We sell floor-care products under our own brand in Europe and have them made under contract.
We want to add a robot that vacuums and damp-mops, with a dock that empties and charges it.

1. Volume is 50,000 sets a year, each one robot and one dock.
2. The robot must pass under furniture with 110 mm clear and through gaps 400 mm wide. It must cross door sills 20 mm high.
3. Its fan must be rated at 2,700 Pa. On one side it must sweep to within 20 mm of a wall that it follows.
4. It must map the home and clean in planned lanes, also in the dark.
5. It must hold at least 500 ml of dust and 250 ml of water, and be balanced full and empty.
6. It must run 180 minutes on its quiet setting.
7. It must shine UV-C light on the floor while cleaning. The light must go out when the robot is lifted.
8. The dock must fit a space 300 mm wide, 250 mm deep and 400 mm high, cord aside. When the robot is out, the floor in front of the dock must be clear, because people walk there.
9. The dock must keep at least 2 litres of dust in a disposable bag. It must not start while it is open or has no bag.
10. The dock runs on 230 V mains and must meet EN 60335-1 and EN 60335-2-2.
11. The user must be able to take out the main brush and the dust container without tools.
12. The robot may weigh 3.2 kg empty, and the set with its accessories 9 kg.

---

## What sills, water and suction demand

Three cases size the set.

- **Sill.** The robot weighs about 2.87 kg empty and 3.3 kg full, so each wheel carries up to 16 N. A 71 mm wheel on a 20 mm edge has a lever of √(35.5² − 15.5²) = 32 mm. It needs 16 × 0.032 = 0.51 N m.
- **Balance.** Water and dust sit behind the axle and try to lift the nose.
- **Blocked hose.** I allow 20 kPa in the dock's bag room. On the lid, inside its seal, that is 0.160 × 0.128 × 20,000 = 410 N.

## Where dust leaves and water rides

| Choice | Taken | Alternative | Why the alternative loses |
|---|---|---|---|
| Emptying | Port in the container's rear face; robot backs in | Port in the belly | Needs a dock plate under the robot, on floor that must stay clear |
| Mapping | Laser scanner in a turret | Camera in the deck | Saves 20 mm of height but needs light; 98 mm already fits |
| Water | Tank inside the dust container | Flat tank on the mop plate | 250 ml over 22,300 mm² is 11 mm deep before walls; the gap there is 8.6 mm |
| Wheels | Sprung arms with 25 mm drop | Fixed axles | The belly is 10.6 mm up, so a 20 mm sill would lift the wheels clear |
| Dock | Bag above motor | Bag beside motor | Bag box 132 + motor housing 124 + hose 34 + walls 7 = 297 mm; that leaves 3 mm of the 300 for all gaps |

The container fills the rear, the battery and main board the front, and the roller lies just behind the axle line. The fan stands left of the container and the pump right.

## Getting over the sill

Two skids under the nose meet the edge first and rise to 20.5 mm. The bumper's lower edge rises to 21.5 mm over them. The mop bears about 4 N some 85 mm behind the axle, which puts (28 × 19 + 4 × 85)/170 = 5.1 N on the nose. With friction of 0.3, the 39° ramp needs about 7.4 N of push and the mop 1.2 N. Two tyres at 9.4 N each and a grip of 0.7 give 13 N.

Each wheel has a 385-size motor and three spur stages: 48/12 × 50/12 × 44/12 = 61:1. The drive gives 0.3 N m continuously and 0.9 N m at peak, so the 0.51 N m climb is a short overload. At the last wheel's 17.6 mm pitch radius it makes 29 N. On a 5 mm face of module 0.8 that is about 22 MPa at the pinion's tooth root. The output's 8 × 8 mm sintered bush sees about 43 N in the climb, or 0.7 MPa.

The motor sits on the arm's pivot, 56 mm ahead of the axle, so its leads hardly move. A 14 N spring on a 31 mm horn presses the wheel down with 14 × 31/56 = 7.8 N. That is less than the wheel's load, so on a flat floor the arm rests on its stop and the ride height stays fixed.

## Keeping the nose down with a full tank

A 3.42 mm steel plate over the caster weighs 5,430 mm² × 3.42 × 7.85 g/cm³ = 146 g. I estimate the dry centre of mass 19 mm ahead of the axle. With 300 g of water and 120 g of dust it is (2.87 × 19 − 0.30 × 105 − 0.12 × 110)/3.29 = 3 mm ahead. Without the plate it would fall behind the axle. If the centre of mass is 45 mm up, the nose lifts at 9.81 × 3/45 = 0.65 m/s², so acceleration is limited to 0.5 m/s².

## Roller, edge brush and air path

The roller turns at 1,200 rpm through 7.5:1. Its 0.05 N m gives 2.6 N at the blade tips. Its deck floats 6 mm at the roller, and a rubber boot with one fold joins the deck to the container. The roller's idle bearing sits in a loose cap, so roller and cap come out together once the guard is unlatched.

The side brush reaches 164 mm from the centre line and the body 174.5 mm. That leaves 10.5 mm unswept when the body touches the wall.

## Meeting the dock

The robot stays on the floor and backs about 38 mm into the recess. It presses the nozzle's rubber lip by 1.2 mm and two charging pins by 2 mm of their 3 mm stroke. Suction opens the port's sprung flap.

The dock's motor stands low in a housing between two rubber mounts. Air passes from the nozzle through the hose, bag and motor, then through a foam filter and the flank vents. Ribs stiffen the bag box and keep the bag off its walls; how far walls and lid bend under the 20 kPa still has to be worked out. A lid switch and a bag switch lie in series with the inputs of two relays: a solid-state one in one of the motor's mains leads and a mechanical one in the other.

## Materials and moulds

At 50,000 sets a year, moulds with slides pay for themselves. They ask for about 0.6° of draft, 3.5° where mould halves shut on each other, and rounded inside corners.

| Pieces | Material | Process | Reason or demand |
|---|---|---|---|
| Chassis, covers, bumper, hoods, brush deck | ABS | Injection moulding | Main walls of about 2 mm; slides for vents and sensor openings |
| Container, button | PC | Injection moulding | Tough; the smoked container shows its level |
| Gears | Acetal, PA6 | Injection moulding | Unlike plastics mesh |
| Wheel arm covers | Acetal | Injection moulding | Also serve as bearings |
| Dock base and shells; fascia; motor housing | ABS V0; PC V0; PP V0 | Injection moulding | Enclose mains parts |
| Bag box, lid | ABS | Injection moulding | Carry suction, no mains |
| Side brush | TPE | Injection moulding | Flexible arms |
| Tyres; boot, mounts, nozzle lip | NR; EPDM | Rubber moulding | Grip; flexible seals |
| Roller core and blades | 6061 tube, EPDM | Sawing, rubber moulding on the tube | Stiff and straight |
| Ballast, contact pads | Galvanised steel, brass | Stamping | Flat blanks |
| Gaskets, mop cloth | Foam, felt | Die cutting | Flat shapes |

Bought parts include the motors, fan, scanner, pump, battery, lamp, sensors, power supply, relays, hose, bag and filter.

## Leads that move and leads that must not be swapped

Leads to the wheel arms and brush deck have slack near the pivots. Plugs sit round the main board's edges. On the dock board, plugs that carry 24 V need pin counts of their own. Water tubes stay near the bulkhead, behind the main board.

## Building it and reaching the parts that wear

Sensors, pump and fan go into the chassis first, then the wheel modules under their hoods, the caster and the ballast. The brush deck, boot, scanner and board follow. The top frame closes the robot and the bumper is hung on it. Battery, bottom cover, roller, guard and side brush go in from below.

The dock is built upward from its base: electrics, fascia, hose, motor housing, motor, shells, bag box and lid. The battery needs four screws and the side brush one.

## Check against the brief

The model below still lacks the hooked tyre lugs that this table asks for; they hold up its release.

| Need | Verdict |
|---|---|
| 50,000 a year | Met in the choice of processes; not costed |
| 110 mm height, 400 mm gap | Met: 98 mm high, 349 wide, 353 long |
| 20 mm sill | Missed square on by friction alone: torque suffices, but the tyre's grip on the edge is unproven, and it would have to be 32/15.5 = 2.1 against the 0.7 above. The tyre's lugs must be shaped to hook over the edge: their depth, flank and hardness have to be worked out on square and rounded sills, and tested |
| 2,700 Pa | Met as the fan's rating; less will reach the floor |
| Within 20 mm of a wall | To be tested: holds only while the body keeps within 9.5 mm |
| Mapping in the dark | To be tested; the scanner needs no room light. The planned lanes depend on the controller's software, which isn't shown here |
| 500 ml dust, 250 ml water | Met: about 600 and 300 ml |
| Balance | To be tested: only 3 mm of margin when full |
| 180 minutes | To be tested: 14.4 V × 5.2 Ah = 75 Wh allows 25 W on average; the fan alone takes 35 W at full power. The loads of the quiet setting must be added up to fix the fan's share |
| UV-C out when lifted | To be tested: a drop switch cuts it after about 21 mm of wheel drop; a robot tipped up by its nose would rely on the controller alone. The front cliff sensors therefore cut the lamp's supply directly, by a gate on the main board; their trip height is to be tested, and black carpet may put the lamp out, which the buyer has to be asked about |
| Dock space, clear floor | Met only with the lid shut: 271 × 217 × 348 mm, with no plate in front. The open lid stands about 550 mm high, so under a 400 mm shelf the dock must be slid out to change the bag; will the buyer accept that? |
| 2 litre bag | Met on volume, about 2.3 litres in its box; how full the bag gets before the airflow fails is to be tested |
| No start when open or without bag | Met by the two switches in series, which feed both relays. A solid-state relay that fails shorted would defeat them if it stood alone, so the mechanical relay, on the dock's base under the motor housing, breaks the motor's other mains lead; that fault is to be tested |
| EN 60335 | To be tested; the bag box and lid are not V0. Before the moulds are ordered it must be settled whether the standard's fire tests allow that; if not, they change to ABS V0 |
| Brush and container without tools | Met: finger tabs and a push latch |
| 3.2 kg and 9 kg | To be tested: estimated at 2.87 and 7.8 kg |

Two weak spots remain. The container's face is only 1.8 mm tall under the port, so a robot standing on a rug at the dock will lift it off the nozzle lip and leak air. Before release that face must be made taller, so that the lip still lands on it when the robot stands higher, and the lip must reach further up above the port. The start and home keys, already pressed in by 0.3 mm, bottom before the button reaches its own stop, so a hard press loads the keys. The button's seat in the top frame must be raised to stop it within the 1.0 mm that the keys have left; it now allows 1.4 mm.

design.py (build123d, millimetres) builds the pieces and their assembly, and ends with product, the parts list, where each made piece names the folder of its shop programs. Its other words: bodies: what moves as one, the first standing still; joins: how the copies of a body hold; joints: a tree, each at 0 in the pose drawn; stops: copies that meet at the end of a range; couples: gears, screws, belts and cables; followers: pushed along until they touch; springs: their two ends; cables: drawn only; order: each copy with the way it comes from, and how far; show: about six seconds of the product at work; bends: pressed aside as the other moves; yearly: how many are made in a year; spec: the ratings, loads, sizes and flows of such a product; drives: what moves each axis. Part 1 of 4:

FILE: design.py
"""Laser-navigated robot vacuum and mop, standing before its self-emptying tower; it backs in to be emptied and charged."""

import math

from build123d import *


# The origin lies on the floor under the robot's centre; +y is forward, toward the tower.
DRAFT, WALL = 0.6, 2.0
SHUT_OFF = 3.5  # lean of the faces along which the halves of a mould shut on each other
COVE, ROOT = WALL / 2, WALL / 4  # inside radii between walls, and at the roots of ribs and bosses
PILOT, CLEAR, BOSS = 2.3, 3.2, 6.4  # for ST2.9 tapping screws
SMALL_PILOT, SMALL_CLEAR, SMALL_BOSS = 1.7, 2.4, 5.0  # for ST2.2
PIN_SEAT = 1.98  # grips a 2 mm pin
MAGNET_D, MAGNET_T = 10, 3
SWITCH_T, SWITCH_SEAT, SWITCH_PRESSED = 5.8, 3, 5.9  # 13 x 6 microswitch: it trips with its lever 6.4 from the holes

# Body
R_BODY, Z_SKIRT, Z_SHOULDER, Z_TOP = 174.5, 14, 72, 78
SKIRT = 2.2
Z_UNDER, Z_DECK = 74, 76
Z_LEDGE = Z_UNDER - 0.2
Z_BELLY, Z_BOTTOM, Z_FLOOR = 10.6, 13, 15
X_SKID, SKID = 12, [(152, Z_BELLY), (159, Z_BELLY), (165, 12.5), (175, 20.5)]  # lifts the nose over a 20 mm sill
R_FRONT, R_PANEL, R_RIM_IN, R_RIM_OUT = 165, 161.2, 162, 170.5
Y_SEAM, SEAM_GAP = -16, 4
RIM_PEG_ANGLES = (-72, -16, 16, 72)
R_RIM_PEG = 166
FRAME_SPRUE, BUMPER_SPRUE, VESTIGE = (0, -44), (0, 169), 0.5  # what lies on a sprue's stub is relieved so deep
FRAME_POSTS = [(s * x, y) for s in (1, -1) for x, y in ((84, 81), (81, 131), (158, -44), (119, -114))]
Z_POST = 62
VENT_ROWS = [(30.5, 50, 114), (36, 45, 118), (41.5, 42, 120), (47, 42, 120), (52.5, 45, 118), (58, 50, 114)]  # z, from and to behind the axle
VENT_SLOT, VENT_DISH = 2.2, 0.6

# Bumper
BUMP = 3  # travel; at rest its arcs are centred so far ahead
Z_BUMPER, Z_STRIP = 12.8, 10.8
R_BUMPER_BOSS, Z_BUMPER_BOSS, BUMPER_BOSS_ANGLES = 167.7, 22.4, (-88, -56, -28, 28, 56, 88)
BUMPER_BOSSES = [(R_BUMPER_BOSS * math.sin(math.radians(a)), BUMP + R_BUMPER_BOSS * math.cos(math.radians(a))) for a in BUMPER_BOSS_ANGLES]
Y_EYE, Z_EYE = 33, 45
Y_STRIP, Y_ARCH, Z_ARCH = 157, (159, 174), 21.5  # the lower edge rises over the skids
Z_RECEIVER = (55, 70)
X_BUMP_SPRING, Y_BUMP_SEAT, Y_BUMP_PEG = 38, 135, 151.5
X_BUMP_SWITCH, Y_BUMP_SWITCH = 57, 147.1

# Turret, button, lidar
D_CAP, D_FOOT, Z_CAP, Z_TURRET = 72, 75.6, 91, 98
DISC_D, DISC_T = 69, 0.46
TURRET_EARS = [(44 * math.cos(math.radians(a)), 44 * math.sin(math.radians(a))) for a in (90, 210, 330)]
Z_TURRET_EAR = 67
Y_BUTTON, D_BUTTON, KEY_PITCH = 117, 33, 16
KEY_HEIGHT, KEY_TRAVEL = 4.7, 1.4  # a 5 mm key, pressed in by 0.3
Z_LIDAR, Z_BELT = 58, 63
LIDAR_EARS = [(42, -44), (-42, -44), (15, 38), (-15, 38)]
LIDAR_MOTOR_ANGLE, LIDAR_CENTRES, R_HEAD_PULLEY, R_MOTOR_PULLEY, BELT_CORD = 30, 48, 28.2, 4.7, 1.5
LIDAR_MOTOR = (LIDAR_CENTRES * math.cos(math.radians(LIDAR_MOTOR_ANGLE)), LIDAR_CENTRES * math.sin(math.radians(LIDAR_MOTOR_ANGLE)))
LIDAR_LOOKS = 217

# Drive wheels
D_WHEEL, TYRE_W, D_HUB, X_WHEEL = 71, 18, 62, 115
Z_AXLE = D_WHEEL / 2
TYRE_KEYS, Z_KEY_STEP, TYRE_STRETCH = 5, -6, 0.8
PINION, SHIFT = 12, 0.35
WHEEL_STAGES = [(0.5, 48), (0.6, 50), (0.8, 44)]  # module and wheel teeth; each pinion has 12
FIRST_PIN = WHEEL_STAGES[0][0] * (PINION + WHEEL_STAGES[0][1]) / 2
SECOND_PIN = FIRST_PIN + WHEEL_STAGES[1][0] * (PINION + WHEEL_STAGES[1][1]) / 2
ARM = SECOND_PIN + WHEEL_STAGES[2][0] * (PINION + WHEEL_STAGES[2][1]) / 2
X_MOTOR_FACE, DROP = 126, 27
CASE_FLOOR, CASE_RIM, CASE_TOP = 2.5, 13, 15.2  # along the motor's axis, from its face
LOW_GEAR, HIGH_GEAR = (3, 8), (8.5, 12.5)
R_ARM_PIVOT, R_ARM_AXLE, D_SLEEVE, D_STUB = 17, 21, 31.8, 8
ARM_SCREWS = [(-19, 16.5), (-19, -16.5), (-ARM - 22, 0)]
HORN, HORN_W, HORN_EYE, HORN_EYE_SET = 31, 8, 2.5, 0.5
Z_SPRING = Z_AXLE + HORN
X_HORN = X_MOTOR_FACE + (CASE_RIM + CASE_TOP) / 2
WELL = (102, 144, -39, 76)
Z_HOOD, Z_HOOD_TOP = Z_AXLE + R_ARM_AXLE + WALL, 73.8
HOOD_EARS = [(150, -26), (150, 18), (122, 82)]
Y_SPRING_POST, D_SPRING_POST, R_CAM, Z_DROP_SWITCH = -22, 4.2, 22, Z_AXLE + WALL + SWITCH_SEAT
Y_SPRING_HOOKS = (Y_SPRING_POST - D_SPRING_POST / 2, ARM - HORN_EYE_SET - HORN_EYE / 2)  # behind the post, and in the horn's eye
DROP_SWITCH = (135, ARM + math.sqrt(R_CAM**2 - (Z_DROP_SWITCH + 1.3 - Z_AXLE) ** 2) + SWITCH_PRESSED)
MOTOR_SCREW_PITCH = 16  # size 385 motor face

# Brush deck
Y_ROLLER, Z_ROLLER, R_ROLLER, R_CHAMBER = -10, 19.5, 19.5, 21
X_ROLLER, X_CHAMBER = (-76, 82), (-81, 95.3)
Z_DECK_LIP, Z_GUARD = 6, 4
Y_FLOAT, SAG, FLOAT = 41, 1.2, 5.5
X_FLOAT_ARM, Y_FLOAT_STOP = 26, 21
Y_SCRAPER, SCRAPER = Y_ROLLER - 18, (158, 8.4, 0.8)
BRUSH_STAGES = [(0.5, PINION, 60), (0.8, 20, 30)]
BRUSH_PIN = BRUSH_STAGES[1][0] * sum(BRUSH_STAGES[1][1:]) / 2
BRUSH_MOTOR = BRUSH_PIN + BRUSH_STAGES[0][0] * sum(BRUSH_STAGES[0][1:]) / 2
BRUSH_SLOPE = 40
BRUSH_CASE_SCREWS = [(35, 14.2), (35, -14.2), (2, -16.5)]
SPOUT_X, SPOUT_Z, Y_SPOUT = 30, (25, 42), -39
BOOT_WALL, BOOT_NECK, FOLD_OUT, FOLD_W = 1, 1.2, 7, 8.4  # neck and fold stand out so far from the spout
GUARD_HOOKS, Z_HOOK, GUARD_LATCH = (-55, 62), 16, 9
TAB_W, TAB_L, TAB_RISE, TAB_T = 10, 9, 3.2, 1.6  # the guard's finger tabs rise forward, so that the tyres meet a sill first
BRISTLE_ROWS = (60, 180, 300)
BLADE_TWIST, D_CORE, D_CORE_BORE, SQUARE = 60, 19.05, 17.25, 5.6  # the core is 3/4 inch tube

# Other units on the chassis
SIDE_BRUSH, R_SIDE_BRUSH = (104, 101), 60
SIDE_MOTOR_EARS = [(SIDE_BRUSH[0] - 20, SIDE_BRUSH[1] + 8), (SIDE_BRUSH[0] + 20, SIDE_BRUSH[1] - 8)]
UV_LAMP = (-106, 100)
UV_EARS = [(UV_LAMP[0] - 20, UV_LAMP[1] - 6), (UV_LAMP[0] + 20, UV_LAMP[1] + 6)]
Z_UNIT = 24
Y_CASTER, CASTER_TRAIL, D_CASTER, R_CASTER_WELL, Z_CASTER_ROOF = 132, 7, 22, 22.5, 29
X_BALLAST, Y_BALLAST, Z_BALLAST, BALLAST_T = 51, 107, Z_CASTER_ROOF + WALL, 3.42  # 10 gauge strip
BALLAST_SCREWS, BALLAST_PEGS, BALLAST_HOLE = [(31, 124), (-31, 124)], [(16, Y_CASTER), (-16, Y_CASTER)], 3.5
BATTERY, Y_BATTERY, BATTERY_PLUG = (135, 38, 38), 71, (-40, 64)
Z_BOARD, BOARD = 60, (-74, 74, 50, 138)
BOARD_SCREWS = [(66, 58), (-66, 58), (46, 102), (-46, 102)]
CLIFF_SENSORS = [(60, 131, 0), (-60, 131, 0), (156, -2, 90), (-156, -2, 90)]
X_WALL_SENSOR = 155
SPEAKER = (-66, 110)
SPRUE_PAD = (0, 26)
COVER_SCREWS = [(77, 94), (-77, 88), (52, 42), (-52, 44)]
Y_FAN, Z_FAN, X_FAN = -79, 42, (-134, -112)
FAN_EARS, FAN_MOUNT, FAN_GASKET = [(-139.5, -60), (-139.5, -86)], 1.5, 6
PUMP = (130, -78)
PUMP_EARS = [(PUMP[0] - 14, PUMP[1]), (PUMP[0] + 14, PUMP[1])]
MOP_MAGNETS, DRIP_NOZZLES = [(124, -51), (-124, -51)], [(70, -45), (-70, -45)]
R_MOP, Y_MOP, CLOTH_T = 147, -40, 5
Z_MOP = CLOTH_T - 0.6  # the carrier presses the cloth, which is drawn at its free thickness, on the floor

# Container
X_BIN, Y_BIN, Z_BIN, Z_BIN_SEAM, Z_BIN_TOP = 108, -54.5, 16, 56, 68.6
Z_MOUTH = Z_BIN_TOP + 0.4
Y_BULKHEAD, Z_BULKHEAD = -52, 44
X_CHIN, Z_CHIN, X_PORT, Z_PORT, Y_PORT = 37, 8, 26, 35, -157
X_LATCH, Z_LATCH, LATCH_TRAVEL, X_VISOR = 14, 47, 3, 23
Y_RAMP, LATCH_RAMP, LATCH_LEAD_IN = -159, 4.4, 25  # foot, length and angle of the hook's ramp
STRIP_PAD, PAD_T, X_REAR_PAD, Z_REAR_PAD = (23, 5), 0.76, 46, 62
X_FRONT_PADS = (-57, -83)
X_TANK, TANK_KNEE, TANK_WALL, VALVE, FILLER = 33, (70, -145), 1.6, (84, 23), (68, -100)  # from its knee the tank's wall runs square into the rear wall
FLAP_AXIS, FLAP_OPENS = (Y_PORT - 3, 13.2), 70
X_FILTER, Y_FILTER, Z_FILTER = (-99, -89), (-117.5, -63.5), (Z_BIN + WALL, 64.6)
HATCH, HATCH_SEAL = (-102, 18, -122, -60), 3

# Tower, about its own centre
Y_TOWER, TOWER_W, TOWER_D, TOWER_H = 264, 270, 216, 348
OVAL_CORNER = (45.5, 14, 88)  # centre and radius of the corner arcs
SHELL, Z_SHELL, Z_WAIST, Z_RIM = 3.5, 1, 170, 339
INNER_WALL, FASCIA_WALL = 3.2, 2.8
TOWER_DRAFT = 0.55
X_RECESS, Z_RECESS, R_RECESS, Y_RECESS = 114, 118, 12, -58
X_WINDOW, Z_WINDOW, Z_PORT_AXIS = (42, 70), (78, 106), 23
D_DISPLAY, Z_DISPLAY = 62, 268
NOTCH_W, Z_NOTCH = 50, 331
VENT_HOLE, VENT_PITCH, VENT_FIELD = 3, 10, (-55, 45, 70, 130)
Z_BASE, Z_BASE_TOP = 2, 4.5
DOCKED, NOZZLE, LIP = 20, 6, 7.4  # backed in so far, the robot presses the lip by 1.2 and the contacts by 2
CONTACT_BARREL, CONTACT_REACH, CONTACT_STROKE = 13, 22, 3
FASCIA_EARS = [(-40, -50), (40, -50), (-100, -53), (100, -53)]
BEACON_POSTS, Z_BEACON = [(-28, -43), (28, -43)], 86
MOTOR_AT, Z_HOUSING, R_HOUSING = (-10, 38), 42, 62
Z_HOUSING_FLOOR = Z_HOUSING + INNER_WALL
HOUSING_POSTS = [(MOTOR_AT[0] + 49 * math.cos(math.radians(a)), MOTOR_AT[1] + 49 * math.sin(math.radians(a))) for a in (20, 110, 200)]
HOUSING_EARS = [(MOTOR_AT[0] + 68 * math.cos(math.radians(a)), MOTOR_AT[1] + 68 * math.sin(math.radians(a))) for a in (45, 135, 225, 315)]
SHELL_SPRUE = (0, 102.5)
SHELL_TABS = [(86, 78), (-86, 78), (50, -91), (-50, -91)]
BAG_BOX, Z_BOX, Z_BOX_RIM = (-106, 58, -66, 66), 173, 342.8
BOX_SCREWS = [(-86, 42), (-86, -44), (36, -44)]
X_HOSE, Y_HOSE, Z_INLET, D_SPIGOT, R_HOSE_BEND = 100, 8, 290, 30, 30
Y_HINGE, Z_HINGE, X_HINGE, R_KNUCKLE, KNUCKLE, LID_OPENS = 102.5, 341.5, 32, 2.6, 12, 98
Y_HINGE_RECESS = Y_HINGE - 5.5
Z_HEEL, LID_MAGNET, LID_SWITCH, LID_LEADS = 334.5, (0, -88), (17, -88), (31, -88)
BAG_SWITCH, D_SWITCH_BARREL, X_COLLAR = (Y_HOSE - 24, Z_INLET), 7, BAG_BOX[1] - 6.5  # beside the inlet, where the face of the bag's collar presses it
SUPPLY, SUPPLY_PITCH = (-96, 6), (44.5, 69.9)  # 2 x 3 inch open-frame supply
SUPPLY_SCREWS = [(SUPPLY[0] + i * SUPPLY_PITCH[0] / 2, SUPPLY[1] + j * SUPPLY_PITCH[1] / 2) for i in (1, -1) for j in (1, -1)]
FUSE_BLOCK, Y_CORD_CLAMP, Z_ELECTRICS, D_CORD = (8, 72), 95, 13, 6.4
FUSE_EARS = [(FUSE_BLOCK[0] + s * 24, FUSE_BLOCK[1]) for s in (1, -1)]
RELAY, RELAY_PITCH, Z_RELAY = (73, 50), 47.6, 14  # 60 x 45 solid state relay
RELAY_EARS = [(RELAY[0] + s * RELAY_PITCH / 2, RELAY[1]) for s in (1, -1)]
MAINS_RELAY = (-24, 36)  # mechanical; it opens the motor's other lead, should the solid state relay fail shorted
MAINS_RELAY_EARS = [(MAINS_RELAY[0] + s * 20, MAINS_RELAY[1]) for s in (1, -1)]
FEET = [(-78, 74), (78, 74), (-112, -45), (112, -45)]
Z_LENS_BACK = 100.5  # from the tower's axis
DOCK_BOARD, Y_DOCK_BOARD, LENS_SCREWS = (64, 64), -93, [(22, 0), (-22, 0)]
DOCK_PLUGS, LID_PLUG, BEACON_PLUG = {"supply": -22, "beacon": -8, "contacts": 9, "relay": 22}, 20, (0, 3)

ALONG_X, ALONG_Y = Plane.YZ, Plane.XZ  # sketches (y, z) carried along +x, and (x, z) along -y
CUT = Mode.SUBTRACT


# ---------------------------------------------------------------- sketches and features


def outline(points, r=0):
    """A closed sketch through the points, its corners rounded by r."""
    area = sum(a[0] * b[1] - b[0] * a[1] for a, b in zip(points, [*points[1:], points[0]]))
    face = Face(Wire.make_polygon([(*p, 0) for p in (points if area > 0 else points[::-1])]))
    return face.fillet_2d(r, face.vertices()) if r else face


def rect(x0, x1, y0, y1, r=0):
    return outline([(x0, y0), (x1, y0), (x1, y1), (x0, y1)], r)


def block(at, w, h, r=0):
    return rect(at[0] - w / 2, at[0] + w / 2, at[1] - h / 2, at[1] + h / 2, r)


def disc(at, d):
    return Face(Wire.make_circle(d / 2, Plane((*at, 0))))


def discs(places, d):
    return [disc(at, d) for at in places]


def hull(a, ra, b, rb):
    """Two circles and their tangents."""
    a, b = Vector(*a), Vector(*b)
    way = (b - a).normalized()
    lean = (ra - rb) / (b - a).length
    up, down = (way * lean + Vector(-way.Y, way.X) * s * math.sqrt(1 - lean**2) for s in (1, -1))
    return Face(Wire([Edge.make_line(a + down * ra, b + down * rb), Edge.make_three_point_arc(b + down * rb, b + way * rb, b + up * rb),
                      Edge.make_line(b + up * rb, a + up * ra), Edge.make_three_point_arc(a + up * ra, a - way * ra, a + down * ra)]))


def slot(a, b, w):
    return hull(a, w / 2, b, w / 2)


def polar(r, angle, about=(0, 0)):
    return about[0] + r * math.cos(math.radians(angle)), about[1] + r * math.sin(math.radians(angle))


def regular(sides, across_flats):
    return outline([polar(across_flats / 2 / math.cos(math.pi / sides), 360 * (k + 0.5) / sides) for k in range(sides)])


def rounded(points, r, *corners):
    """A closed sketch through the points, with only those of these numbers rounded by r."""
    face = outline(points)
    return face.fillet_2d(r, [face.vertices().sort_by_distance((*points[k], 0))[0] for k in corners])


def both(places):
    return [(s * x, y) for s in (1, -1) for x, y in places]


def sides(x0, x1, y0, y1, r=0):
    """A rectangle on the right and its image on the left."""
    return [rect(x0, x1, y0, y1, r), rect(-x1, -x0, y0, y1, r)]


def taper(height, draft=DRAFT):
    return height * math.tan(math.radians(draft))


def slab(sketch, z0, z1, draft=DRAFT, on=Plane.XY):
    """The sketch at z0, carried to z1; its walls lean in by the draft on the way."""
    sketch = sketch.faces()[0]
    if not draft:
        return on.location * Pos(0, 0, z0) * Solid.extrude(sketch, (0, 0, z1 - z0))
    flip = Rot(180 if z1 < z0 else 0, 0, 0)
    face = (Face.make_rect(900, 900) & (flip * sketch)).faces()[0]  # on a plane that looks up
    solid = Solid.extrude_taper(face, (0, 0, abs(z1 - z0)), draft)
    assert solid.center().Z > 0 and solid.volume > 0
    return on.location * Pos(0, 0, z0) * flip * solid


def blunt(sketch, z0, z1, r):
    """A drafted slab whose edges at z1 are rounded: a pocket with coves round its floor, or a pad with a round top."""
    solid = slab(sketch, z0, z1)
    return solid.fillet(r, solid.faces().sort_by(Axis.Z)[-1 if z1 > z0 else 0].edges())


def pad(sketches, z0, z1, draft=DRAFT, on=Plane.XY, mode=Mode.ADD):
    """Extrudes sketches from z0 to z1 with draft."""
    sketches = sketches if isinstance(sketches, list) else [sketches]
    add([slab(s, z0, z1, draft, on) for s in sketches], mode=mode)


def pocket(sketches, z0, z1, draft=DRAFT, on=Plane.XY):
    """Cuts sketches from their mouth at z0 to z1 with draft."""
    pad(sketches, z0, z1, draft, on, CUT)


def holes(places, d, z0, z1, on=Plane.XY):
    pocket(discs(places, d), z0, z1, 0, on)


def spun(profile, at=(0, 0)):
    """A profile of (r, z) points, or its sketch, revolved about an upright axis."""
    sketch = outline(profile) if isinstance(profile, list) else profile
    return Pos(*at) * Rot(0, 0, 90) * Solid.revolve(Plane.XZ * sketch, 360, Axis.Z)


def turn(profile, at=(0, 0), mode=Mode.ADD):
    add(spun(profile, at), mode=mode)


def inside_corners(part, where):
    """The edges at which the part's faces meet in a sharp inside corner, chosen by where their middles lie."""
    normals, found = {}, []
    for face in part.faces():
        for edge in face.edges():
            if where(middle := edge @ 0.5):
                normal = face.normal_at(middle)
                if normal.cross(normals.setdefault(edge, normal)).dot(edge % 0.5) < -0.3:
                    found.append(edge)
    return found


def cove(part, r, *heights):
    """Rounds the inside corners that lie at these heights; with none given, all that are still sharp."""
    fillet(inside_corners(part, lambda at: not heights or any(abs(at.Z - z) < 0.01 for z in heights)), r)


def bosses(places, z0, z1, d=BOSS, pilot=PILOT, depth=9.5):
    """Screw bosses from z0 to z1, cored from their tips."""
    pad(discs(places, d), z0, z1)
    pocket(discs(places, pilot + 0.05), z1, z1 + math.copysign(depth, z0 - z1), 0.55)


def hollow_posts(places, z0, z1, under, pilot=PILOT):
    """Tall bosses from z0 up to z1, cored from the underside as far as the thread."""
    grown = 2 * taper(z1 - z0)
    pad(discs(places, 6.8 + grown), z0, z1)
    pocket(discs(places, 3.8 + grown), under, z1 - 10)
    holes(places, pilot, z1 - 10, z1)


def countersinks(places, z, way, d, head, depth):
    """Holes for countersunk screws whose heads lie flush with z; they run toward way."""
    add([spun([(0, z), (head / 2, z), (d / 2, z + way * (head - d) / 2), (d / 2, z + way * depth), (0, z + way * depth)], at) for at in places], mode=CUT)


def lip(ring, grown, t, z0, z1, flare):
    """A thin sealing lip that flares from ring(grown) at z0."""
    wide = grown + taper(z1 - z0, flare)
    add(slab(ring(wide), z1, z0, flare) - slab(ring(wide - t), z1, z0, flare))


def magnet_cups(places, z_root, z_face):
    """Cored posts with a seat for a magnet in their ends."""
    z_seat = z_face + math.copysign(MAGNET_T, z_root - z_face)
    pad(discs(places, MAGNET_D + 3.6), z_root, z_face)
    holes(places, MAGNET_D + 0.05, z_face, z_seat)
    pocket(discs(places, MAGNET_D - 2), z_seat, z_root)


def gear(module, teeth, shift=0.0, phase=0.0):
    """Involute spur teeth of 20 degrees, thinned by 0.1 module for backlash; phase is in pitches."""
    pressure, pitch = math.radians(20), module * teeth / 2
    base, tip, root = pitch * math.cos(pressure), pitch + module * (0.95 + shift), pitch - module * (1.25 - shift)
    involute = lambda r: math.tan(a := math.acos(min(base / r, 1))) - a
    half = lambda r: math.degrees((math.pi / 2 - 0.1 + 2 * shift * math.tan(pressure)) / teeth + involute(pitch) - involute(r))
    start, edges = max(base, root), []
    radii = (start, (start + tip) / 2, tip)
    for k in range(teeth):
        at = 360 * (k + phase) / teeth
        up, down = ([polar(r, at + s * half(r)) for r in radii] for s in (-1, 1))
        feet = polar(root, at + half(start)), polar(root, at + 360 / teeth - half(start))
        edges += [Edge.make_three_point_arc(*up), Edge.make_line(up[2], down[2]), Edge.make_three_point_arc(*down[::-1]), Edge.make_line(*feet)]
        if start > root:
            edges += [Edge.make_line(down[0], feet[0]), Edge.make_line(feet[1], polar(start, at + 360 / teeth - half(start)))]
    return Face(Wire(edges))


def oval(inset=0.0):
    """The tower's plan: eight tangent arcs."""
    cx, cy, r = OVAL_CORNER
    a, b = TOWER_W / 2, TOWER_D / 2
    side = r + ((a - r - cx) ** 2 + cy**2) / (2 * (a - r - cx))
    front = r + ((b - r - cy) ** 2 + cx**2) / (2 * (b - r - cy))
    first, second = math.degrees(math.atan2(cy, cx - a + side)), math.degrees(math.atan2(cy - b + front, cx))
    p, m, q = (polar(r - inset, angle, (cx, cy)) for angle in (first, (first + second) / 2, second))
    at = lambda point, i, j: (i * point[0], j * point[1])
    half = lambda s: [(at(p, s, -s), (s * (a - inset), 0), at(p, s, s)), (at(p, s, s), at(m, s, s), at(q, s, s)),
                      (at(q, s, s), (0, s * (b - inset)), at(q, -s, s)), (at(q, -s, s), at(m, -s, s), at(p, -s, s))]
    return Face(Wire([Edge.make_three_point_arc(*arc) for arc in half(1) + half(-1)]))


O = (0, 0)


def skin(z, inset=0.0):
    """The robot's outer radius at a height."""
    return R_BODY - inset - taper(z - Z_SKIRT)


def within(inset, z0=0, z1=90, at=O):
    """All that lies inside the robot's side wall."""
    return spun([(0, z0), (skin(z0, inset), z0), (skin(z1, inset), z1), (0, z1)], at)


def shoulder(z_foot, r_inner):
    """Section of the side wall, its bevel and the deck."""
    return [(skin(z_foot), z_foot), (skin(Z_SHOULDER), Z_SHOULDER), (171.8, Z_DECK), (r_inner, Z_DECK), (r_inner, Z_UNDER), (170.4, Z_UNDER),
            (skin(Z_SHOULDER - 0.6, SKIRT), Z_SHOULDER - 0.6), (skin(z_foot, SKIRT), z_foot)]


# ---------------------------------------------------------------- robot: chassis and covers


def turned_block(x, y, angle, w, h):
    return block((x, y), *((h, w) if angle else (w, h)))


def switch_pins(x, y):
    """The two holes of a 13 x 6 microswitch, 6.5 apart; the one farther out comes first."""
    return [(x + math.copysign(3.25, x), y), (x - math.copysign(3.25, x), y)]


def switch_seat(x, y, z):
    """On a wall whose top is z: two bosses, one with a peg and one for a screw."""
    peg, screw = switch_pins(x, y)
    pad(discs([peg, screw], 4.2), z, z + SWITCH_SEAT, 0)
    pad(disc(peg, 1.9), z + SWITCH_SEAT, z + SWITCH_SEAT + 3, 0)
    holes([screw], 1.35, z - WALL, z + SWITCH_SEAT)


def cam_way(s, grown=0.0):
    return block((s * X_HORN, ARM + R_CAM - 2.2), 3.4 + 2 * grown, 5.6 + 2 * grown)


def skid(x):
    """The block on top backs the bumper's middle at the end of its travel."""
    (y_tip, z_tip), y_back = SKID[-1], R_BODY - 3
    section = outline([*SKID, (y_tip, z_tip + 0.5), (y_back, z_tip + 0.5), (y_back - 0.1, 27), (R_FRONT - 1.5, 27), (R_FRONT - 1.5, Z_BOTTOM + 1), (SKID[0][0], Z_BOTTOM + 1)])
    plan = rect(x - 1.2, x + 1.2, SKID[0][0], y_tip)
    return slab(section, x - 2, x + 2, 0, ALONG_X) & (slab(plan, Z_FLOOR, 0) + slab(plan, Z_FLOOR, 30))


def battery_well(grown=0.0):
    return block((0, Y_BATTERY), BATTERY[0] + 3 + 2 * grown, BATTERY[1] + 2 + 2 * grown, 2 + grown)


def bay_walls(y_end):
    """The bulkhead and the two side walls round the container."""
    around = lambda x, y, r, y_open: rounded([(-x, y_open), (x, y_open), (x, y), (-x, y)], r, 2, 3)
    return around(X_BIN + 2.7, Y_BULKHEAD + 2.2, COVE + 2.2, y_end) - around(X_BIN + 0.5, Y_BULKHEAD, COVE, y_end - 1)


def float_ways():
    """The room of the brush deck's arms, beside the open ends of their pivots' wells."""
    z_top = Z_ROLLER + 5
    half = 2 + taper(z_top - Z_FLOOR, SHUT_OFF)
    return [slab(s, z_top, Z_FLOOR, SHUT_OFF) for s in sides(X_FLOAT_ARM - half, X_FLOAT_ARM + half, Y_FLOAT - 6.5, Y_FLOAT + 6.5)]


def make_chassis():
    """The black tub that carries every unit"""
    x0, x1, y0, y1 = WELL
    r_rear = skin(Z_FLOOR, SKIRT + 0.3)
    plan = disc(O, 2 * R_FRONT) + (disc(O, 2 * r_rear) & rect(-180, 180, -180, Y_SEAM - 1))
    plan -= rect(-X_BIN + 8, X_BIN - 8, -180, -112, 10)
    z_roof = Z_BOTTOM + BATTERY[2] + 0.2
    wheel_rooms = sides(x0 + 1.8, x1 - 1.8, y0 + 1.8, y1 - 1.8, 1.5)
    with BuildPart() as part:
        pad(plan, Z_BOTTOM, Z_FLOOR, 0)
        # wheel wells, the container's bay, and wells that open downward: battery, caster, bumper springs, float pivots
        pad(sides(x0, x1, y0, y1, 3), Z_FLOOR, Z_AXLE)
        pocket(wheel_rooms, Z_AXLE, Z_FLOOR)
        pad(bay_walls(-128), Z_FLOOR, Z_BULKHEAD)
        add(blunt(battery_well(WALL), Z_FLOOR, z_roof + WALL, COVE + WALL))
        add(blunt(disc((0, Y_CASTER), 2 * (R_CASTER_WELL + WALL)), Z_FLOOR, Z_CASTER_ROOF + WALL, COVE + WALL))
        pad(disc((0, Y_CASTER), 11.4), Z_CASTER_ROOF + WALL, Z_CASTER_ROOF + 9)
        pad(sides(X_BUMP_SPRING - 5.2, X_BUMP_SPRING + 5.2, Y_BUMP_SEAT - 2, Y_BUMP_PEG + 6), Z_FLOOR, 21.4)
        pad(sides(X_FLOAT_ARM + 2, X_FLOAT_ARM + 11, Y_FLOAT - 4.7, Y_FLOAT + 4.7), Z_FLOOR, Z_ROLLER + 4.7)
        pocket(battery_well(), Z_BOTTOM, z_roof)
        pocket(disc((0, Y_CASTER), 2 * R_CASTER_WELL), Z_BOTTOM, Z_CASTER_ROOF)
        cove(part, COVE, Z_FLOOR, z_roof, Z_CASTER_ROOF, Z_CASTER_ROOF + WALL)
        # screw bosses, the board's rest and the wall sensors' posts
        bosses(SIDE_MOTOR_EARS + UV_EARS + PUMP_EARS, Z_FLOOR, Z_UNIT)
        bosses(FAN_EARS, Z_FLOOR, Z_UNIT + WALL - FAN_MOUNT)
        pad(discs(COVER_SCREWS, BOSS), Z_FLOOR, 22.5)
        hollow_posts(both(HOOD_EARS), Z_FLOOR, Z_AXLE, Z_BOTTOM)
        hollow_posts(LIDAR_EARS, Z_FLOOR, Z_LIDAR, Z_BOTTOM)
        hollow_posts(BALLAST_SCREWS, Z_FLOOR, Z_BALLAST, Z_BOTTOM)
        hollow_posts(BOARD_SCREWS[2:], Z_FLOOR, Z_BOARD, Z_BOTTOM, SMALL_PILOT)
        pad(discs(FRAME_POSTS, 11), Z_FLOOR, Z_POST)
        pad(rect(-10, 10, Y_CASTER - 31, Y_CASTER - 28.6), Z_FLOOR, Z_BOARD)
        pad(sides(X_WALL_SENSOR - 7, X_WALL_SENSOR - 4, Y_EYE - 7, Y_EYE + 7), Z_FLOOR, Z_EYE + 13)
        cove(part, ROOT, Z_FLOOR)
        pad(sides(X_WALL_SENSOR - 5, X_WALL_SENSOR + 3, Y_EYE - 1, Y_EYE + 1), Z_FLOOR, Z_EYE - 13)
        bosses(BOARD_SCREWS[:2], z_roof + WALL / 2, Z_BOARD, SMALL_BOSS, SMALL_PILOT, 6)
        pad(discs(BALLAST_PEGS, BALLAST_HOLE - 0.2), Z_BALLAST, Z_BALLAST + 2.5)
        holes(COVER_SCREWS, PILOT, Z_BOTTOM, 21.2)
        pocket(discs(FRAME_POSTS, 7.6), Z_BOTTOM, Z_POST - WALL)
        holes(FRAME_POSTS, CLEAR, Z_POST - WALL, Z_POST)
        # front wall, open at the bumper switches
        r_toe = R_FRONT - WALL - 1.2 * COVE
        rim = spun(rounded([(r_toe, Z_BOTTOM), (R_FRONT, Z_BOTTOM), (R_FRONT, Z_FLOOR), (R_FRONT - 0.2, 28), (R_FRONT - WALL + 0.2, 28), (R_FRONT - WALL, Z_FLOOR), (r_toe, Z_FLOOR)], COVE, 5))
        add(rim.cut(*[slab(s, 30, 10, 1) for s in [rect(-180, 180, -180, Y_SEAM + 30), *sides(X_BUMP_SWITCH - 10, X_BUMP_SWITCH + 12, 130, 180)]]).solids())
        add([skid(X_SKID), skid(-X_SKID)])
        # the wheels' openings, and the lower halves of the arms' pivots
        add([slab(s, Z_AXLE, Z_BOTTOM) & slab(rect(-180, 180, -180, ARM + 1), Z_AXLE, Z_BOTTOM, 0) for s in wheel_rooms], mode=CUT)
        for s in (1, -1):
            holes([(ARM, Z_AXLE)], D_SLEEVE + 0.4, s * (x0 - 1), s * (x0 + 3), ALONG_X)
            holes([(ARM, Z_AXLE)], D_STUB + 0.3, s * (x1 - 3), s * (x1 + 1), ALONG_X)
            pocket(cam_way(s), Z_AXLE, Z_AXLE - 6.5)
        # in the bay: rails, and notches for boot, fan, water spigot and contacts
        pad(sides(X_BIN - 5.5, X_BIN - 3.5, -126, Y_BIN - 1), Z_FLOOR, Z_BIN, 0)
        pad(outline([(X_BIN + 1, -112), (X_BIN - 0.25, -104), (X_BIN - 0.25, -58), (X_BIN + 1, -58)]), Z_FLOOR, Z_BIN + 4)  # holds it against the fan's gasket
        pocket(rect(-SPOUT_X - 2.4, SPOUT_X + 2.4, Y_BULKHEAD - 1, Y_BULKHEAD + 3), Z_BULKHEAD, SPOUT_Z[0] - 2)
        pocket(rect(-X_BIN - 4, -X_BIN + 1, Y_FAN - 23, Y_FAN + 23), Z_BULKHEAD, Z_FAN - 23)
        pocket(block((VALVE[0], Y_BULKHEAD + 1), 6.5, 5), Z_BULKHEAD, VALVE[1] - 3)
        holes([(x, Z_BULKHEAD) for x in X_FRONT_PADS], 5.05, -Y_BULKHEAD + 1, -Y_BULKHEAD - 3, ALONG_Y)
        # seats of the caster's stem, the bumper springs and the float pivots; the window for the battery's plug
        holes([(0, Y_CASTER)], 7.3, Z_CASTER_ROOF, Z_CASTER_ROOF + 9)
        pocket(sides(X_BUMP_SPRING - 3.3, X_BUMP_SPRING + 3.3, Y_BUMP_SEAT, Y_BUMP_PEG + 4), Z_BOTTOM, 19.4)
        pocket(sides(X_FLOAT_ARM + 1, X_FLOAT_ARM + 9, Y_FLOAT - 2.75, Y_FLOAT + 2.75), Z_BOTTOM, Z_ROLLER + 2.65)
        add(float_ways(), mode=CUT)
        pocket(block(BATTERY_PLUG, 26, 19, 2), z_roof, z_roof + WALL, 0)
        # opening for the brush deck, its motor, spout and arms
        way = rect(-100.5, 99, Y_ROLLER - 27.5, Y_ROLLER + 27.5) + rect(-100.5, -38, 0, 38) + rect(-34, 34, Y_SPOUT - 2, 0)
        pocket(way.fuse(*sides(X_FLOAT_ARM - 2, X_FLOAT_ARM + 2, 0, Y_FLOAT + 5)).clean(), Z_BOTTOM, Z_FLOOR, 0)
        # the sprue's pad, sensor pockets, speaker ring, magnet cups
        pad(disc(SPRUE_PAD, 9), Z_BOTTOM, Z_BELLY)
        pocket(disc(SPRUE_PAD, 4.6), Z_FLOOR, Z_BELLY + WALL)
        pad([turned_block(*c, 23.4, 13.4) for c in CLIFF_SENSORS] + [disc(SPEAKER, 31.4)] + discs(MOP_MAGNETS, MAGNET_D + 3), Z_FLOOR, 18)
        pocket([turned_block(*c, 20.2, 10.2) for c in CLIFF_SENSORS] + [disc(SPEAKER, 24)], 18, Z_FLOOR, 0)
        holes([SPEAKER], 28.2, 18, Z_FLOOR + 1)
        holes(MOP_MAGNETS, MAGNET_D + 0.05, Z_BOTTOM, Z_BOTTOM + MAGNET_T)
        pocket([turned_block(*c, 16, 7) for c in CLIFF_SENSORS] + [block(UV_LAMP, 26, 14, 2)], Z_BOTTOM, Z_FLOOR, 0)
        pocket([slot((SPEAKER[0] - w, SPEAKER[1] + y), (SPEAKER[0] + w, SPEAKER[1] + y), 2.5) for w, y in ((6, -7.5), (9, -2.5), (9, 2.5), (6, 7.5))], Z_BOTTOM, Z_FLOOR, 0)
        for s in (1, -1):
            switch_seat(s * X_BUMP_SWITCH, Y_BUMP_SWITCH, Z_FLOOR)
        holes([SIDE_BRUSH], 12, Z_BOTTOM, Z_FLOOR)
        holes(DRIP_NOZZLES, 4, Z_BOTTOM, Z_FLOOR)
    return part.part


def make_bottom_cover():
    """Shuts in the battery, the bumper springs and the brush deck's pivots"""
    plan = (disc(O, 300) & rect(-84, 84, 39, 160, 6)) + rect(-36, 60, 20, 60, 4)
    plan = plan.cut(slot((0, Y_CASTER), (0, 170), 2 * R_CASTER_WELL + 1), *sides(50, 100, 123, 160, 3), rect(-100, -50, 98, 160, 3), slot(SPRUE_PAD, O, 10))
    with BuildPart() as part:
        pad(plan, Z_BELLY, Z_BOTTOM, 0)
        pad(sides(X_FLOAT_ARM + 3.5, X_FLOAT_ARM + 7.5, Y_FLOAT - 2, Y_FLOAT + 2), Z_BOTTOM, Z_ROLLER - 2.55)
        pad(sides(X_FLOAT_ARM - 1.5, X_FLOAT_ARM + 1.5, Y_FLOAT_STOP, Y_FLOAT_STOP + 3), Z_BOTTOM, Z_ROLLER - 3.5 - taper(Y_FLOAT - Y_FLOAT_STOP, SAG))
        countersinks(COVER_SCREWS, Z_BELLY, 1, CLEAR, 5.8, 3)
    return part.part


def make_ballast():
    """Lies on the caster's well and keeps the nose down when the container is full"""
    plan = (disc(O, 2 * R_FRONT) & rect(-X_BALLAST, X_BALLAST, Y_BALLAST, 180)).faces()[0]
    with BuildPart() as part:
        pad(plan.fillet_2d(4, plan.vertices()), 0, BALLAST_T, 0)
        holes([(0, Y_CASTER)], 14, 0, BALLAST_T)
        holes(BALLAST_SCREWS + BALLAST_PEGS, BALLAST_HOLE, 0, BALLAST_T)
    return part.part


def rim_pegs(way):
    return [polar(R_RIM_PEG, way * 90 + a, (0, BUMP * (way > 0))) for a in RIM_PEG_ANGLES]


def vent_slots():
    return [slot((-a - VENT_SLOT / 2, z), (-b + VENT_SLOT / 2, z), VENT_SLOT) for z, a, b in VENT_ROWS]


def vent_dish():
    return slot((-54, 44.25), (-106, 44.25), 38)


def ahead_of_seam():
    return slab(rect(-200, 200, Y_SEAM, 200), Z_SKIRT - 1, Z_TOP)


def bay_mouth():
    """The opening for the container, and the notch over its latch."""
    mouth = rect(-X_BIN - 1.4, X_BIN + 1.4, 0, Z_MOUTH, 3) & outline([(-X_BIN - 1.6, 0), (X_BIN + 1.6, 0), (X_BIN + 0.6, 80), (-X_BIN - 0.6, 80)])
    notch = outline([(-X_VISOR - 1.5, 60), (X_VISOR + 1.5, 60), (X_VISOR + 0.5, Z_UNDER - 0.1), (-X_VISOR - 0.5, Z_UNDER - 0.1)], 2)
    return [slab(mouth, 100, 200, 0, ALONG_Y), slab(notch, 160, 200, 0, ALONG_Y)]


def make_top_frame():
    """The white deck with the two vented flanks."""
    r_step, z_low, z_high = R_PANEL - WALL, Z_LEDGE - WALL, Z_LEDGE
    with BuildPart() as part:
        turn(rounded(shoulder(Z_SKIRT, D_FOOT / 2 + 0.3), COVE, 5))
        # upper half of the bay's walls, the button's seat and the bosses
        pad(bay_walls(-125), Z_UNDER, Z_BULKHEAD + 0.2)
        pad(disc((0, Y_BUTTON), D_BUTTON + 10), Z_UNDER, Z_UNDER - 2.4)
        cove(part, COVE, Z_UNDER)
        bosses(FRAME_POSTS, Z_UNDER, Z_POST, depth=11.5)
        bosses(TURRET_EARS, Z_UNDER, Z_TURRET_EAR, SMALL_BOSS, SMALL_PILOT, 7)
        cove(part, ROOT, Z_UNDER)
        # ahead of the seam the deck steps down to a ledge that the bumper rides on
        add(ahead_of_seam() - slab(disc(O, 2 * R_PANEL), Z_SKIRT - 1, Z_TOP + 1, 0), mode=CUT)
        step = [(r_step - 1.2 * COVE, Z_UNDER), (r_step, Z_UNDER), (r_step, z_low), (R_BODY, z_low), (R_BODY, z_high), (R_PANEL, z_high), (R_PANEL, Z_DECK), (r_step - 1.2 * COVE, Z_DECK)]
        ledge = (disc(O, 2 * R_FRONT) + rect(-25, 25, 150, R_FRONT + BUMP + 0.5)) & rect(-190, 190, Y_SEAM + 3, 190)
        add(spun(rounded(step, COVE, 1, 2, 5)) & slab(ledge.cut(*sides(X_BUMP_SWITCH + 2.4, X_BUMP_SWITCH + 6.6, Y_BUMP_SWITCH + 4.6, 170)), z_low, Z_DECK, 0))
        add(bay_mouth(), mode=CUT)
        pad(rect(-12, 12, -166, -164), Z_UNDER, Z_UNDER - 3)  # the latch's catch
        for s in (1, -1):
            add(slab(vent_dish(), s * 180, s * 110, 0, ALONG_X) - within(VENT_DISH), mode=CUT)
            pocket(vent_slots(), s * 180, s * 115, 0, ALONG_X)
        pocket(rect(-X_BIN - 4, -X_BIN + 1, Y_FAN - 23, Y_FAN + 23), Z_BULKHEAD, Z_FAN + 23)
        holes([(x, Z_BULKHEAD) for x in X_FRONT_PADS], 5.2, -Y_BULKHEAD + 1, -Y_BULKHEAD - 3, ALONG_Y)
        holes([(0, Y_BUTTON)], D_BUTTON + 0.4, Z_UNDER - 2.4, Z_DECK)
        pocket(disc((0, Y_BUTTON), D_BUTTON + 4.6) + block((0, Y_BUTTON), 4.4, D_BUTTON + 7.6), Z_DECK, Z_DECK - 1.3 - KEY_TRAVEL, 0)
        holes(rim_pegs(-1), 3.9, Z_UNDER, Z_DECK)
    return part.part


def make_top_panel():
    with BuildPart() as part:
        turn([(D_FOOT / 2 + 0.4, Z_DECK), (R_PANEL, Z_DECK), (R_PANEL - 0.1, Z_TOP - 0.5), (R_PANEL - 0.8, Z_TOP), (D_FOOT / 2 + 0.8, Z_TOP), (D_FOOT / 2 + 0.45, Z_TOP - 0.4)])
        holes([(0, Y_BUTTON)], D_BUTTON + 0.4, Z_DECK, Z_TOP)
        pocket(disc(FRAME_SPRUE, 10), Z_DECK, Z_DECK + VESTIGE, 60)
    return part.part


def rim_half(way, y_end):
    with BuildPart() as part:
        turn([(R_RIM_IN, Z_DECK), (R_RIM_OUT, Z_DECK), (R_RIM_OUT - 0.03, Z_DECK + 1.3), (R_RIM_IN + 1, Z_TOP), (R_RIM_IN + 0.1, Z_TOP - 0.2)], (0, BUMP * (way > 0)))
        pocket(rect(-190, 190, y_end, -way * 190), Z_DECK, Z_TOP, 0)
        pad(discs(rim_pegs(way), 3), Z_DECK, Z_UNDER + 0.3, 0)
        if way > 0:
            holes([BUMPER_SPRUE], 5.4, Z_DECK, Z_DECK + VESTIGE)
    return part.part


def make_rear_rim():
    return rim_half(-1, Y_SEAM)


def make_front_rim():
    return rim_half(1, Y_SEAM + SEAM_GAP)


def eye_slit():
    return slot((Y_EYE, Z_EYE - 10), (Y_EYE, Z_EYE + 10), 7)


def eye_dish():
    return slot((Y_EYE, Z_EYE - 10), (Y_EYE, Z_EYE + 10), 18)


def receiver_opening():
    return slot((-24, 63), (24, 63), 10)


BUMPER_BOSS_PLACES = [Pos(0, BUMP) * Rot(0, 0, -a) for a in BUMPER_BOSS_ANGLES]


def bumper_notches():
    return [place * slab(rect(-6.5, 6.5, 158, R_RIM_OUT - 0.2), Z_DECK, Z_BUMPER_BOSS, SHUT_OFF) for place in BUMPER_BOSS_PLACES]


def bumper_arch():
    y0, y1 = Y_ARCH
    return slab(outline([(y0, 0), (200, 0), (200, Z_ARCH), (y1, Z_ARCH), (y0, Z_BUMPER)]), -200, 200, 0, ALONG_X)


def behind_bumper():
    return slab(rect(-220, 220, -190, Y_SEAM + SEAM_GAP), Z_TOP, Z_BUMPER - 1, 0.55)


def bumper_ribs():
    """The inner part of the wall, with the ribs that press the switches and the webs that carry the strips' bosses"""
    centre, z_rib = (0, BUMP), Z_FLOOR + SWITCH_SEAT
    y_rib = Y_BUMP_SWITCH + SWITCH_PRESSED + BUMP - taper(Z_UNDER - z_rib - SWITCH_T / 2, 0.55)
    with BuildPart() as part:
        add(within(-9, Z_BUMPER, Z_UNDER, centre) - within(SKIRT, at=centre))
        pad(sides(X_BUMP_SWITCH + 3.2, X_BUMP_SWITCH + 5.8, y_rib, 168), Z_UNDER, z_rib, 0.55)
        cove(part, 0.7)
        add([place * slab(rect(-1.4, 1.4, R_BUMPER_BOSS, 176), Z_UNDER, Z_BUMPER, 0.55) for place in BUMPER_BOSS_PLACES])
        add(within(1.2, at=centre), mode=Mode.INTERSECT)
    return part.part


def make_bumper():
    centre = (0, BUMP)
    with BuildPart() as part:
        turn(rounded(shoulder(Z_BUMPER, R_RIM_IN), COVE, 5), centre)
        add(bumper_ribs())
        # rubbing band along the front
        band = spun([(skin(Z_BUMPER, 1), Z_BUMPER), (R_BODY + 1.4, Z_BUMPER), (R_BODY + 1.2, 27), (skin(30, 1), 31)], centre)
        add(band & slab(rect(-190, 190, 68, 190), Z_BUMPER, 40, 10))
        add(behind_bumper(), mode=CUT)
        for s in (1, -1):
            add(slab(eye_dish(), s * 180, s * 160, 0, ALONG_X) - within(0.8, at=centre), mode=CUT)
            pocket(eye_slit(), s * 180, s * 160, 0, ALONG_X)
        pocket(receiver_opening(), -190, -160, 0, ALONG_Y)
        add(bumper_arch(), mode=CUT)
        # bosses for the strips; they taper away toward notches which the rim hides
        pad(discs(BUMPER_BOSSES, 4.4 + 2 * taper(Z_UNDER - Z_BUMPER, 0.55)), Z_UNDER, Z_BUMPER, 0.55)
        add(bumper_notches(), mode=CUT)
        pocket(discs(BUMPER_BOSSES, SMALL_PILOT + 0.05), Z_BUMPER, Z_BUMPER_BOSS - 1.4, 0.55)
        holes(rim_pegs(1), 3.9, Z_UNDER, Z_DECK)
    return part.part


def make_receiver_window():
    """Infrared pane behind the bumper's front"""
    z0, z1 = Z_RECEIVER
    with BuildPart() as part:
        turn([(skin(z0, SKIRT), z0), (skin(z1, SKIRT), z1), (skin(z1, SKIRT + 1.4), z1), (skin(z0, SKIRT + 1.8), z0)], (0, BUMP))
        pad(rect(-33, 33, 150, 190), z0, z1, mode=Mode.INTERSECT)
    return part.part


def make_right_bumper_strip():
    """Hooks the bumper under the chassis; its peg bears on a spring, and its inner edge ends the travel"""
    with BuildPart() as part:
        turn([(150, Z_STRIP), (R_BODY - 0.8, Z_STRIP), (R_BODY - 0.1, Z_STRIP + 0.7), (R_BODY - 0.1, Z_BUMPER), (150, Z_BUMPER)], (0, BUMP))
        section = [(Y_SEAM + SEAM_GAP, Z_STRIP), (Y_STRIP - 3, Z_STRIP), (Y_STRIP, Z_STRIP + 0.6), (Y_STRIP, Z_BUMPER), (Y_SEAM + SEAM_GAP, Z_BUMPER)]
        pad(outline(section), 26, 190, 0, ALONG_X, Mode.INTERSECT)
        pocket(rect(140, 161, -20, 13), Z_STRIP, Z_BUMPER, 0)
        holes([(SIDE_BRUSH[0], SIDE_BRUSH[1] + BUMP)], 14, Z_STRIP, Z_BUMPER)  # clears the side brush's hub at the end of the travel
        pad(rect(X_BUMP_SPRING - 3.05, X_BUMP_SPRING + 3.05, Y_BUMP_PEG, Y_BUMP_PEG + 4), Z_BUMPER, 19)
        countersinks(BUMPER_BOSSES[3:], Z_STRIP, 1, SMALL_CLEAR, 4.1, 2)
    return part.part


def mirrored(piece):
    with BuildPart() as part:
        add(piece)
        mirror(about=Plane.YZ, mode=Mode.REPLACE)
    return part.part


def make_left_bumper_strip():
    return mirrored(make_right_bumper_strip())


def make_turret_cover():
    """Screwed fast: a knock on it is felt by the accelerometer, not by a switch of its own"""
    cap, foot = D_CAP / 2, D_FOOT / 2
    z_seat = Z_TURRET - DISC_T
    with BuildPart() as part:
        turn(rounded([(0, z_seat), (DISC_D / 2 + 0.1, z_seat), (DISC_D / 2 + 0.15, Z_TURRET), (cap - 0.6, Z_TURRET), (cap - 0.1, Z_TURRET - 0.6), (cap, Z_CAP),
                      (cap - 1.8, Z_CAP), (cap - 1.9, z_seat - 1.7), (0, z_seat - 1.7)], 0.85, 7))
        turn([(cap + 0.35, Z_TURRET_EAR - 1.6), (foot, Z_TURRET_EAR - 1.6), (foot - 0.15, Z_TOP + 0.6), (foot - 0.5, Z_TOP + 1), (cap + 0.2, Z_TOP + 1)])
        # four posts: a leg that hangs from the cap, and a buttress that stands on the foot
        leg = slab(rect(cap - 3.1, cap - 0.15, -1.8, 1.8), z_seat - 1.7, Z_TOP - 5)
        buttress = outline([(cap - 1, Z_TOP - 5), (cap + 1.2, Z_TOP - 5), (cap + 1.2, Z_TOP + 1), (cap - 0.1, Z_CAP), (cap - 1, Z_CAP)])
        post = leg + slab(buttress, -1.5, 1.5, 0, ALONG_Y)
        add([Rot(0, 0, a) * post for a in (0, 90, 180, 270)])
        pad([slot((0.9 * x, 0.9 * y), (x, y), 6) for x, y in TURRET_EARS], Z_TURRET_EAR - 1.6, Z_TURRET_EAR, 0)
        holes(TURRET_EARS, SMALL_CLEAR, Z_TURRET_EAR - 2, Z_TURRET_EAR)
    return part.part


def make_turret_disc():
    with BuildPart() as part:
        with BuildSketch():
            Circle(DISC_D / 2)
        extrude(amount=DISC_T)
    return part.part


def make_button():
    """One plate over the start and home keys."""
    r, z_key = D_BUTTON / 2, Z_BOARD + 1.6 + KEY_HEIGHT
    with BuildPart() as part:
        turn([(0, Z_TOP), (r - 0.3, Z_TOP), (r, Z_TOP - 0.3), (r, Z_DECK), (r + 2, Z_DECK), (r + 2, Z_DECK - 1.3), (r - 1.6, Z_DECK - 1.3), (r - 1.7, Z_TOP - 1.6), (0, Z_TOP - 1.6)])
        pad([rect(-2, 2, r + 1, r + 3.1), rect(-2, 2, -r - 3.1, -r - 1)], Z_DECK - 1.3, Z_DECK, 0)  # lugs that keep it from turning
        pad(discs([(0, KEY_PITCH / 2), (0, -KEY_PITCH / 2)], 2.8), Z_TOP - 1.6, z_key)
    return part.part


def make_main_board():
    with BuildPart() as part:
        pad(rect(*BOARD, 4), 0, 1.6, 0)
        holes(BOARD_SCREWS, 2.7, 0, 1.6)
    return part.part

def make_caster_fork():
    """Turns on its own stem, about the origin; its cheeks are skids that lead a sill under the roller"""
    z_plate, z_axle = Z_CASTER_ROOF - 3, D_CASTER / 2
    cheek = outline([(-13, z_plate), (-13, 6.5), (-10, 3.5), (0, 3.5), (17, 11.5), (17, z_plate)])
    with BuildPart() as part:
        turn([(0, z_plate), (18.8, z_plate), (19, 14.5), (21, 14.5), (20.8, z_plate + 1), (19.8, z_plate + 2), (6, z_plate + 2), (5.9, Z_CASTER_ROOF),
              (3.5, Z_CASTER_ROOF), (3.42, Z_CASTER_ROOF + 9.3), (0, Z_CASTER_ROOF + 9.3)])
        add([slab(s, z_plate, 0) & slab(cheek, -13, 13, 0, ALONG_X) for s in sides(9.2, 12, -CASTER_TRAIL - 5, 16.6)])
        holes([O], PILOT, z_plate, Z_CASTER_ROOF + 10)
        holes([(-CASTER_TRAIL, z_axle)], 2.95, -13, 13, ALONG_X)
    return part.part


def make_caster_roller():
    """A barrel, cored from both ends"""
    r = D_CASTER / 2
    with BuildPart() as part:
        with BuildSketch(Plane.XZ):
            with BuildLine():
                ThreePointArc((r - 1.2, -8.5), (r, 0), (r - 1.2, 8.5))
                upper = [(r - 1.2, 8.5), (r - 2.4, 8.5), (r - 2.6, 0.8), (3.4, 0.8), (3.2, 9), (1.68, 9)]
                Polyline(*upper, (1.58, 0), *[(radius, -z) for radius, z in upper[::-1]])
            make_face()
        revolve(axis=Axis.Z)
        cove(part, 0.8)
    return part.part


def side_brush_arm():
    """Section along an arm, which slopes down to the floor."""
    return [(8, 6.2), (R_SIDE_BRUSH, 0.1), (R_SIDE_BRUSH, 1.3), (8, 8.6)]


def make_side_brush():
    arm = outline([(7, -3), (30, -2.6), (R_SIDE_BRUSH - 0.5, -5.6), (R_SIDE_BRUSH - 0.5, -4.2), (36, -1.9), (36, -0.7), (R_SIDE_BRUSH - 0.2, -0.7), (R_SIDE_BRUSH - 0.2, 0.7),
                   (36, 0.7), (36, 1.9), (R_SIDE_BRUSH - 0.5, 4.2), (R_SIDE_BRUSH - 0.5, 5.6), (30, 2.6), (7, 3)])
    with BuildPart() as part:
        turn([(1.6, 7), (3.2, 7), (3.3, 4), (6, 4), (10, 6), (10, 9), (5.4, 10), (5.2, 16), (1.6, 16)])
        add([spun(side_brush_arm()) & (Rot(0, 0, a) * slab(arm, 0, 10, 0)) for a in (30, 150, 270)])
        pocket(regular(4, SQUARE + 0.1), 16, 9, 0)
    return part.part


def mop_plan(inset=0.0):
    plan = (disc(O, 2 * (R_MOP - inset)) & rect(-180, 180, -180, Y_MOP - inset)).faces()[0]
    return plan.fillet_2d(8, [v for v in plan.vertices() if v.Y > Y_MOP - inset - 1])


def make_mop_carrier():
    """Hangs under the tray on two magnets; water drips through it on to the cloth"""
    with BuildPart() as part:
        pad(mop_plan(), Z_MOP, Z_MOP + WALL, 0)
        magnet_cups(MOP_MAGNETS, Z_MOP + WALL, Z_BOTTOM)
        pad([rect(x - 0.8, x + 0.8, -108, -56) for x in (-90, -45, 0, 45, 90)], Z_MOP + WALL, Z_BOTTOM)
        cove(part, 0.7, Z_MOP + WALL)
        holes(DRIP_NOZZLES, 5, Z_MOP, Z_MOP + WALL)
    return part.part


def make_mop_cloth():
    with BuildPart() as part:
        pad(mop_plan(1), 0, CLOTH_T, 0)
    return part.part


# Arm, cover and gears lie about the motor's axis: z runs outward from the motor's face, the axle is at -x.

WHEEL_PINS = [(-FIRST_PIN, 0), (-SECOND_PIN, 0)]


def gear_case(plan, room, screws, motor, pins, output):
    """Floor and wall of a gear case, with the motor's face, the pins' holes and the output bush's boss."""
    pad(plan, 0, CASE_RIM)
    add(blunt(room, CASE_RIM, CASE_FLOOR, COVE), mode=CUT)
    pad(discs(screws, 5.6), 0, CASE_RIM)
    pad(discs(pins, 5), CASE_FLOOR, LOW_GEAR[0] - 0.15, 0)
    pad(disc(output, 16), 0, -5.2)
    turn([(0, -5.2), (6, -5.2), (5.96, -1.35), (6, CASE_FLOOR), (0, CASE_FLOOR)], output, CUT)  # the two core pins meet in the middle of the bush's seat
    holes([motor], 10.1, 0, CASE_FLOOR)
    holes([(motor[0], s * MOTOR_SCREW_PITCH / 2) for s in (1, -1)], 2.8, 0, CASE_FLOOR)
    holes(pins, PIN_SEAT, 0, LOW_GEAR[0])
    pocket(discs(screws, SMALL_PILOT + 0.05), CASE_RIM, CASE_RIM - 9)


def gear_cover(plan, screws, pins, output):
    """The cover of such a case: a plate with seats for the pins and a bearing for the output's stub."""
    pad(plan.fuse(*discs(screws, 5.6)).clean(), CASE_RIM, CASE_TOP, 0)
    pad(discs(pins, 5), CASE_RIM, HIGH_GEAR[1] + 0.15, 0)
    holes(pins, 2.2, HIGH_GEAR[1], 14.3)
    holes([output], 5.2, CASE_RIM, CASE_TOP)
    countersinks(screws, CASE_TOP, -1, SMALL_CLEAR, 4.1, CASE_TOP - CASE_RIM)


def arm_plan(inset=0.0):
    return hull(O, R_ARM_PIVOT - inset, (-ARM, 0), R_ARM_AXLE - inset)


def make_wheel_arm():
    """The gear case; the sleeve round the motor is its inner pivot."""
    z_step, z_end = WELL[0] + 2.4 - X_MOTOR_FACE, WELL[0] - 1.5 - X_MOTOR_FACE
    with BuildPart() as part:
        gear_case(arm_plan(), arm_plan(1.9), ARM_SCREWS, O, WHEEL_PINS, (-ARM, 0))
        cove(part, COVE, 0)
        pad(disc(WHEEL_PINS[1], 5), 0, -1, 0)  # shuts in the second pin, as the sleeve does the first
        sleeve = [(12.5, 0), (14.1, 0), (14.4, z_end), (D_SLEEVE / 2 - 0.05, z_end), (D_SLEEVE / 2, z_step), (R_ARM_PIVOT - 0.45, z_step), (R_ARM_PIVOT - 0.2, 0),
                  (R_ARM_PIVOT + 1.5, 0), (R_ARM_PIVOT + 1.5, 0.1), (12.5, 0.1)]
        add(spun(rounded(sleeve, COVE, 1, 6)) & (slab(arm_plan(), 0, z_end, 0.55) + slab(arm_plan(), 0, CASE_RIM)))
    return part.part
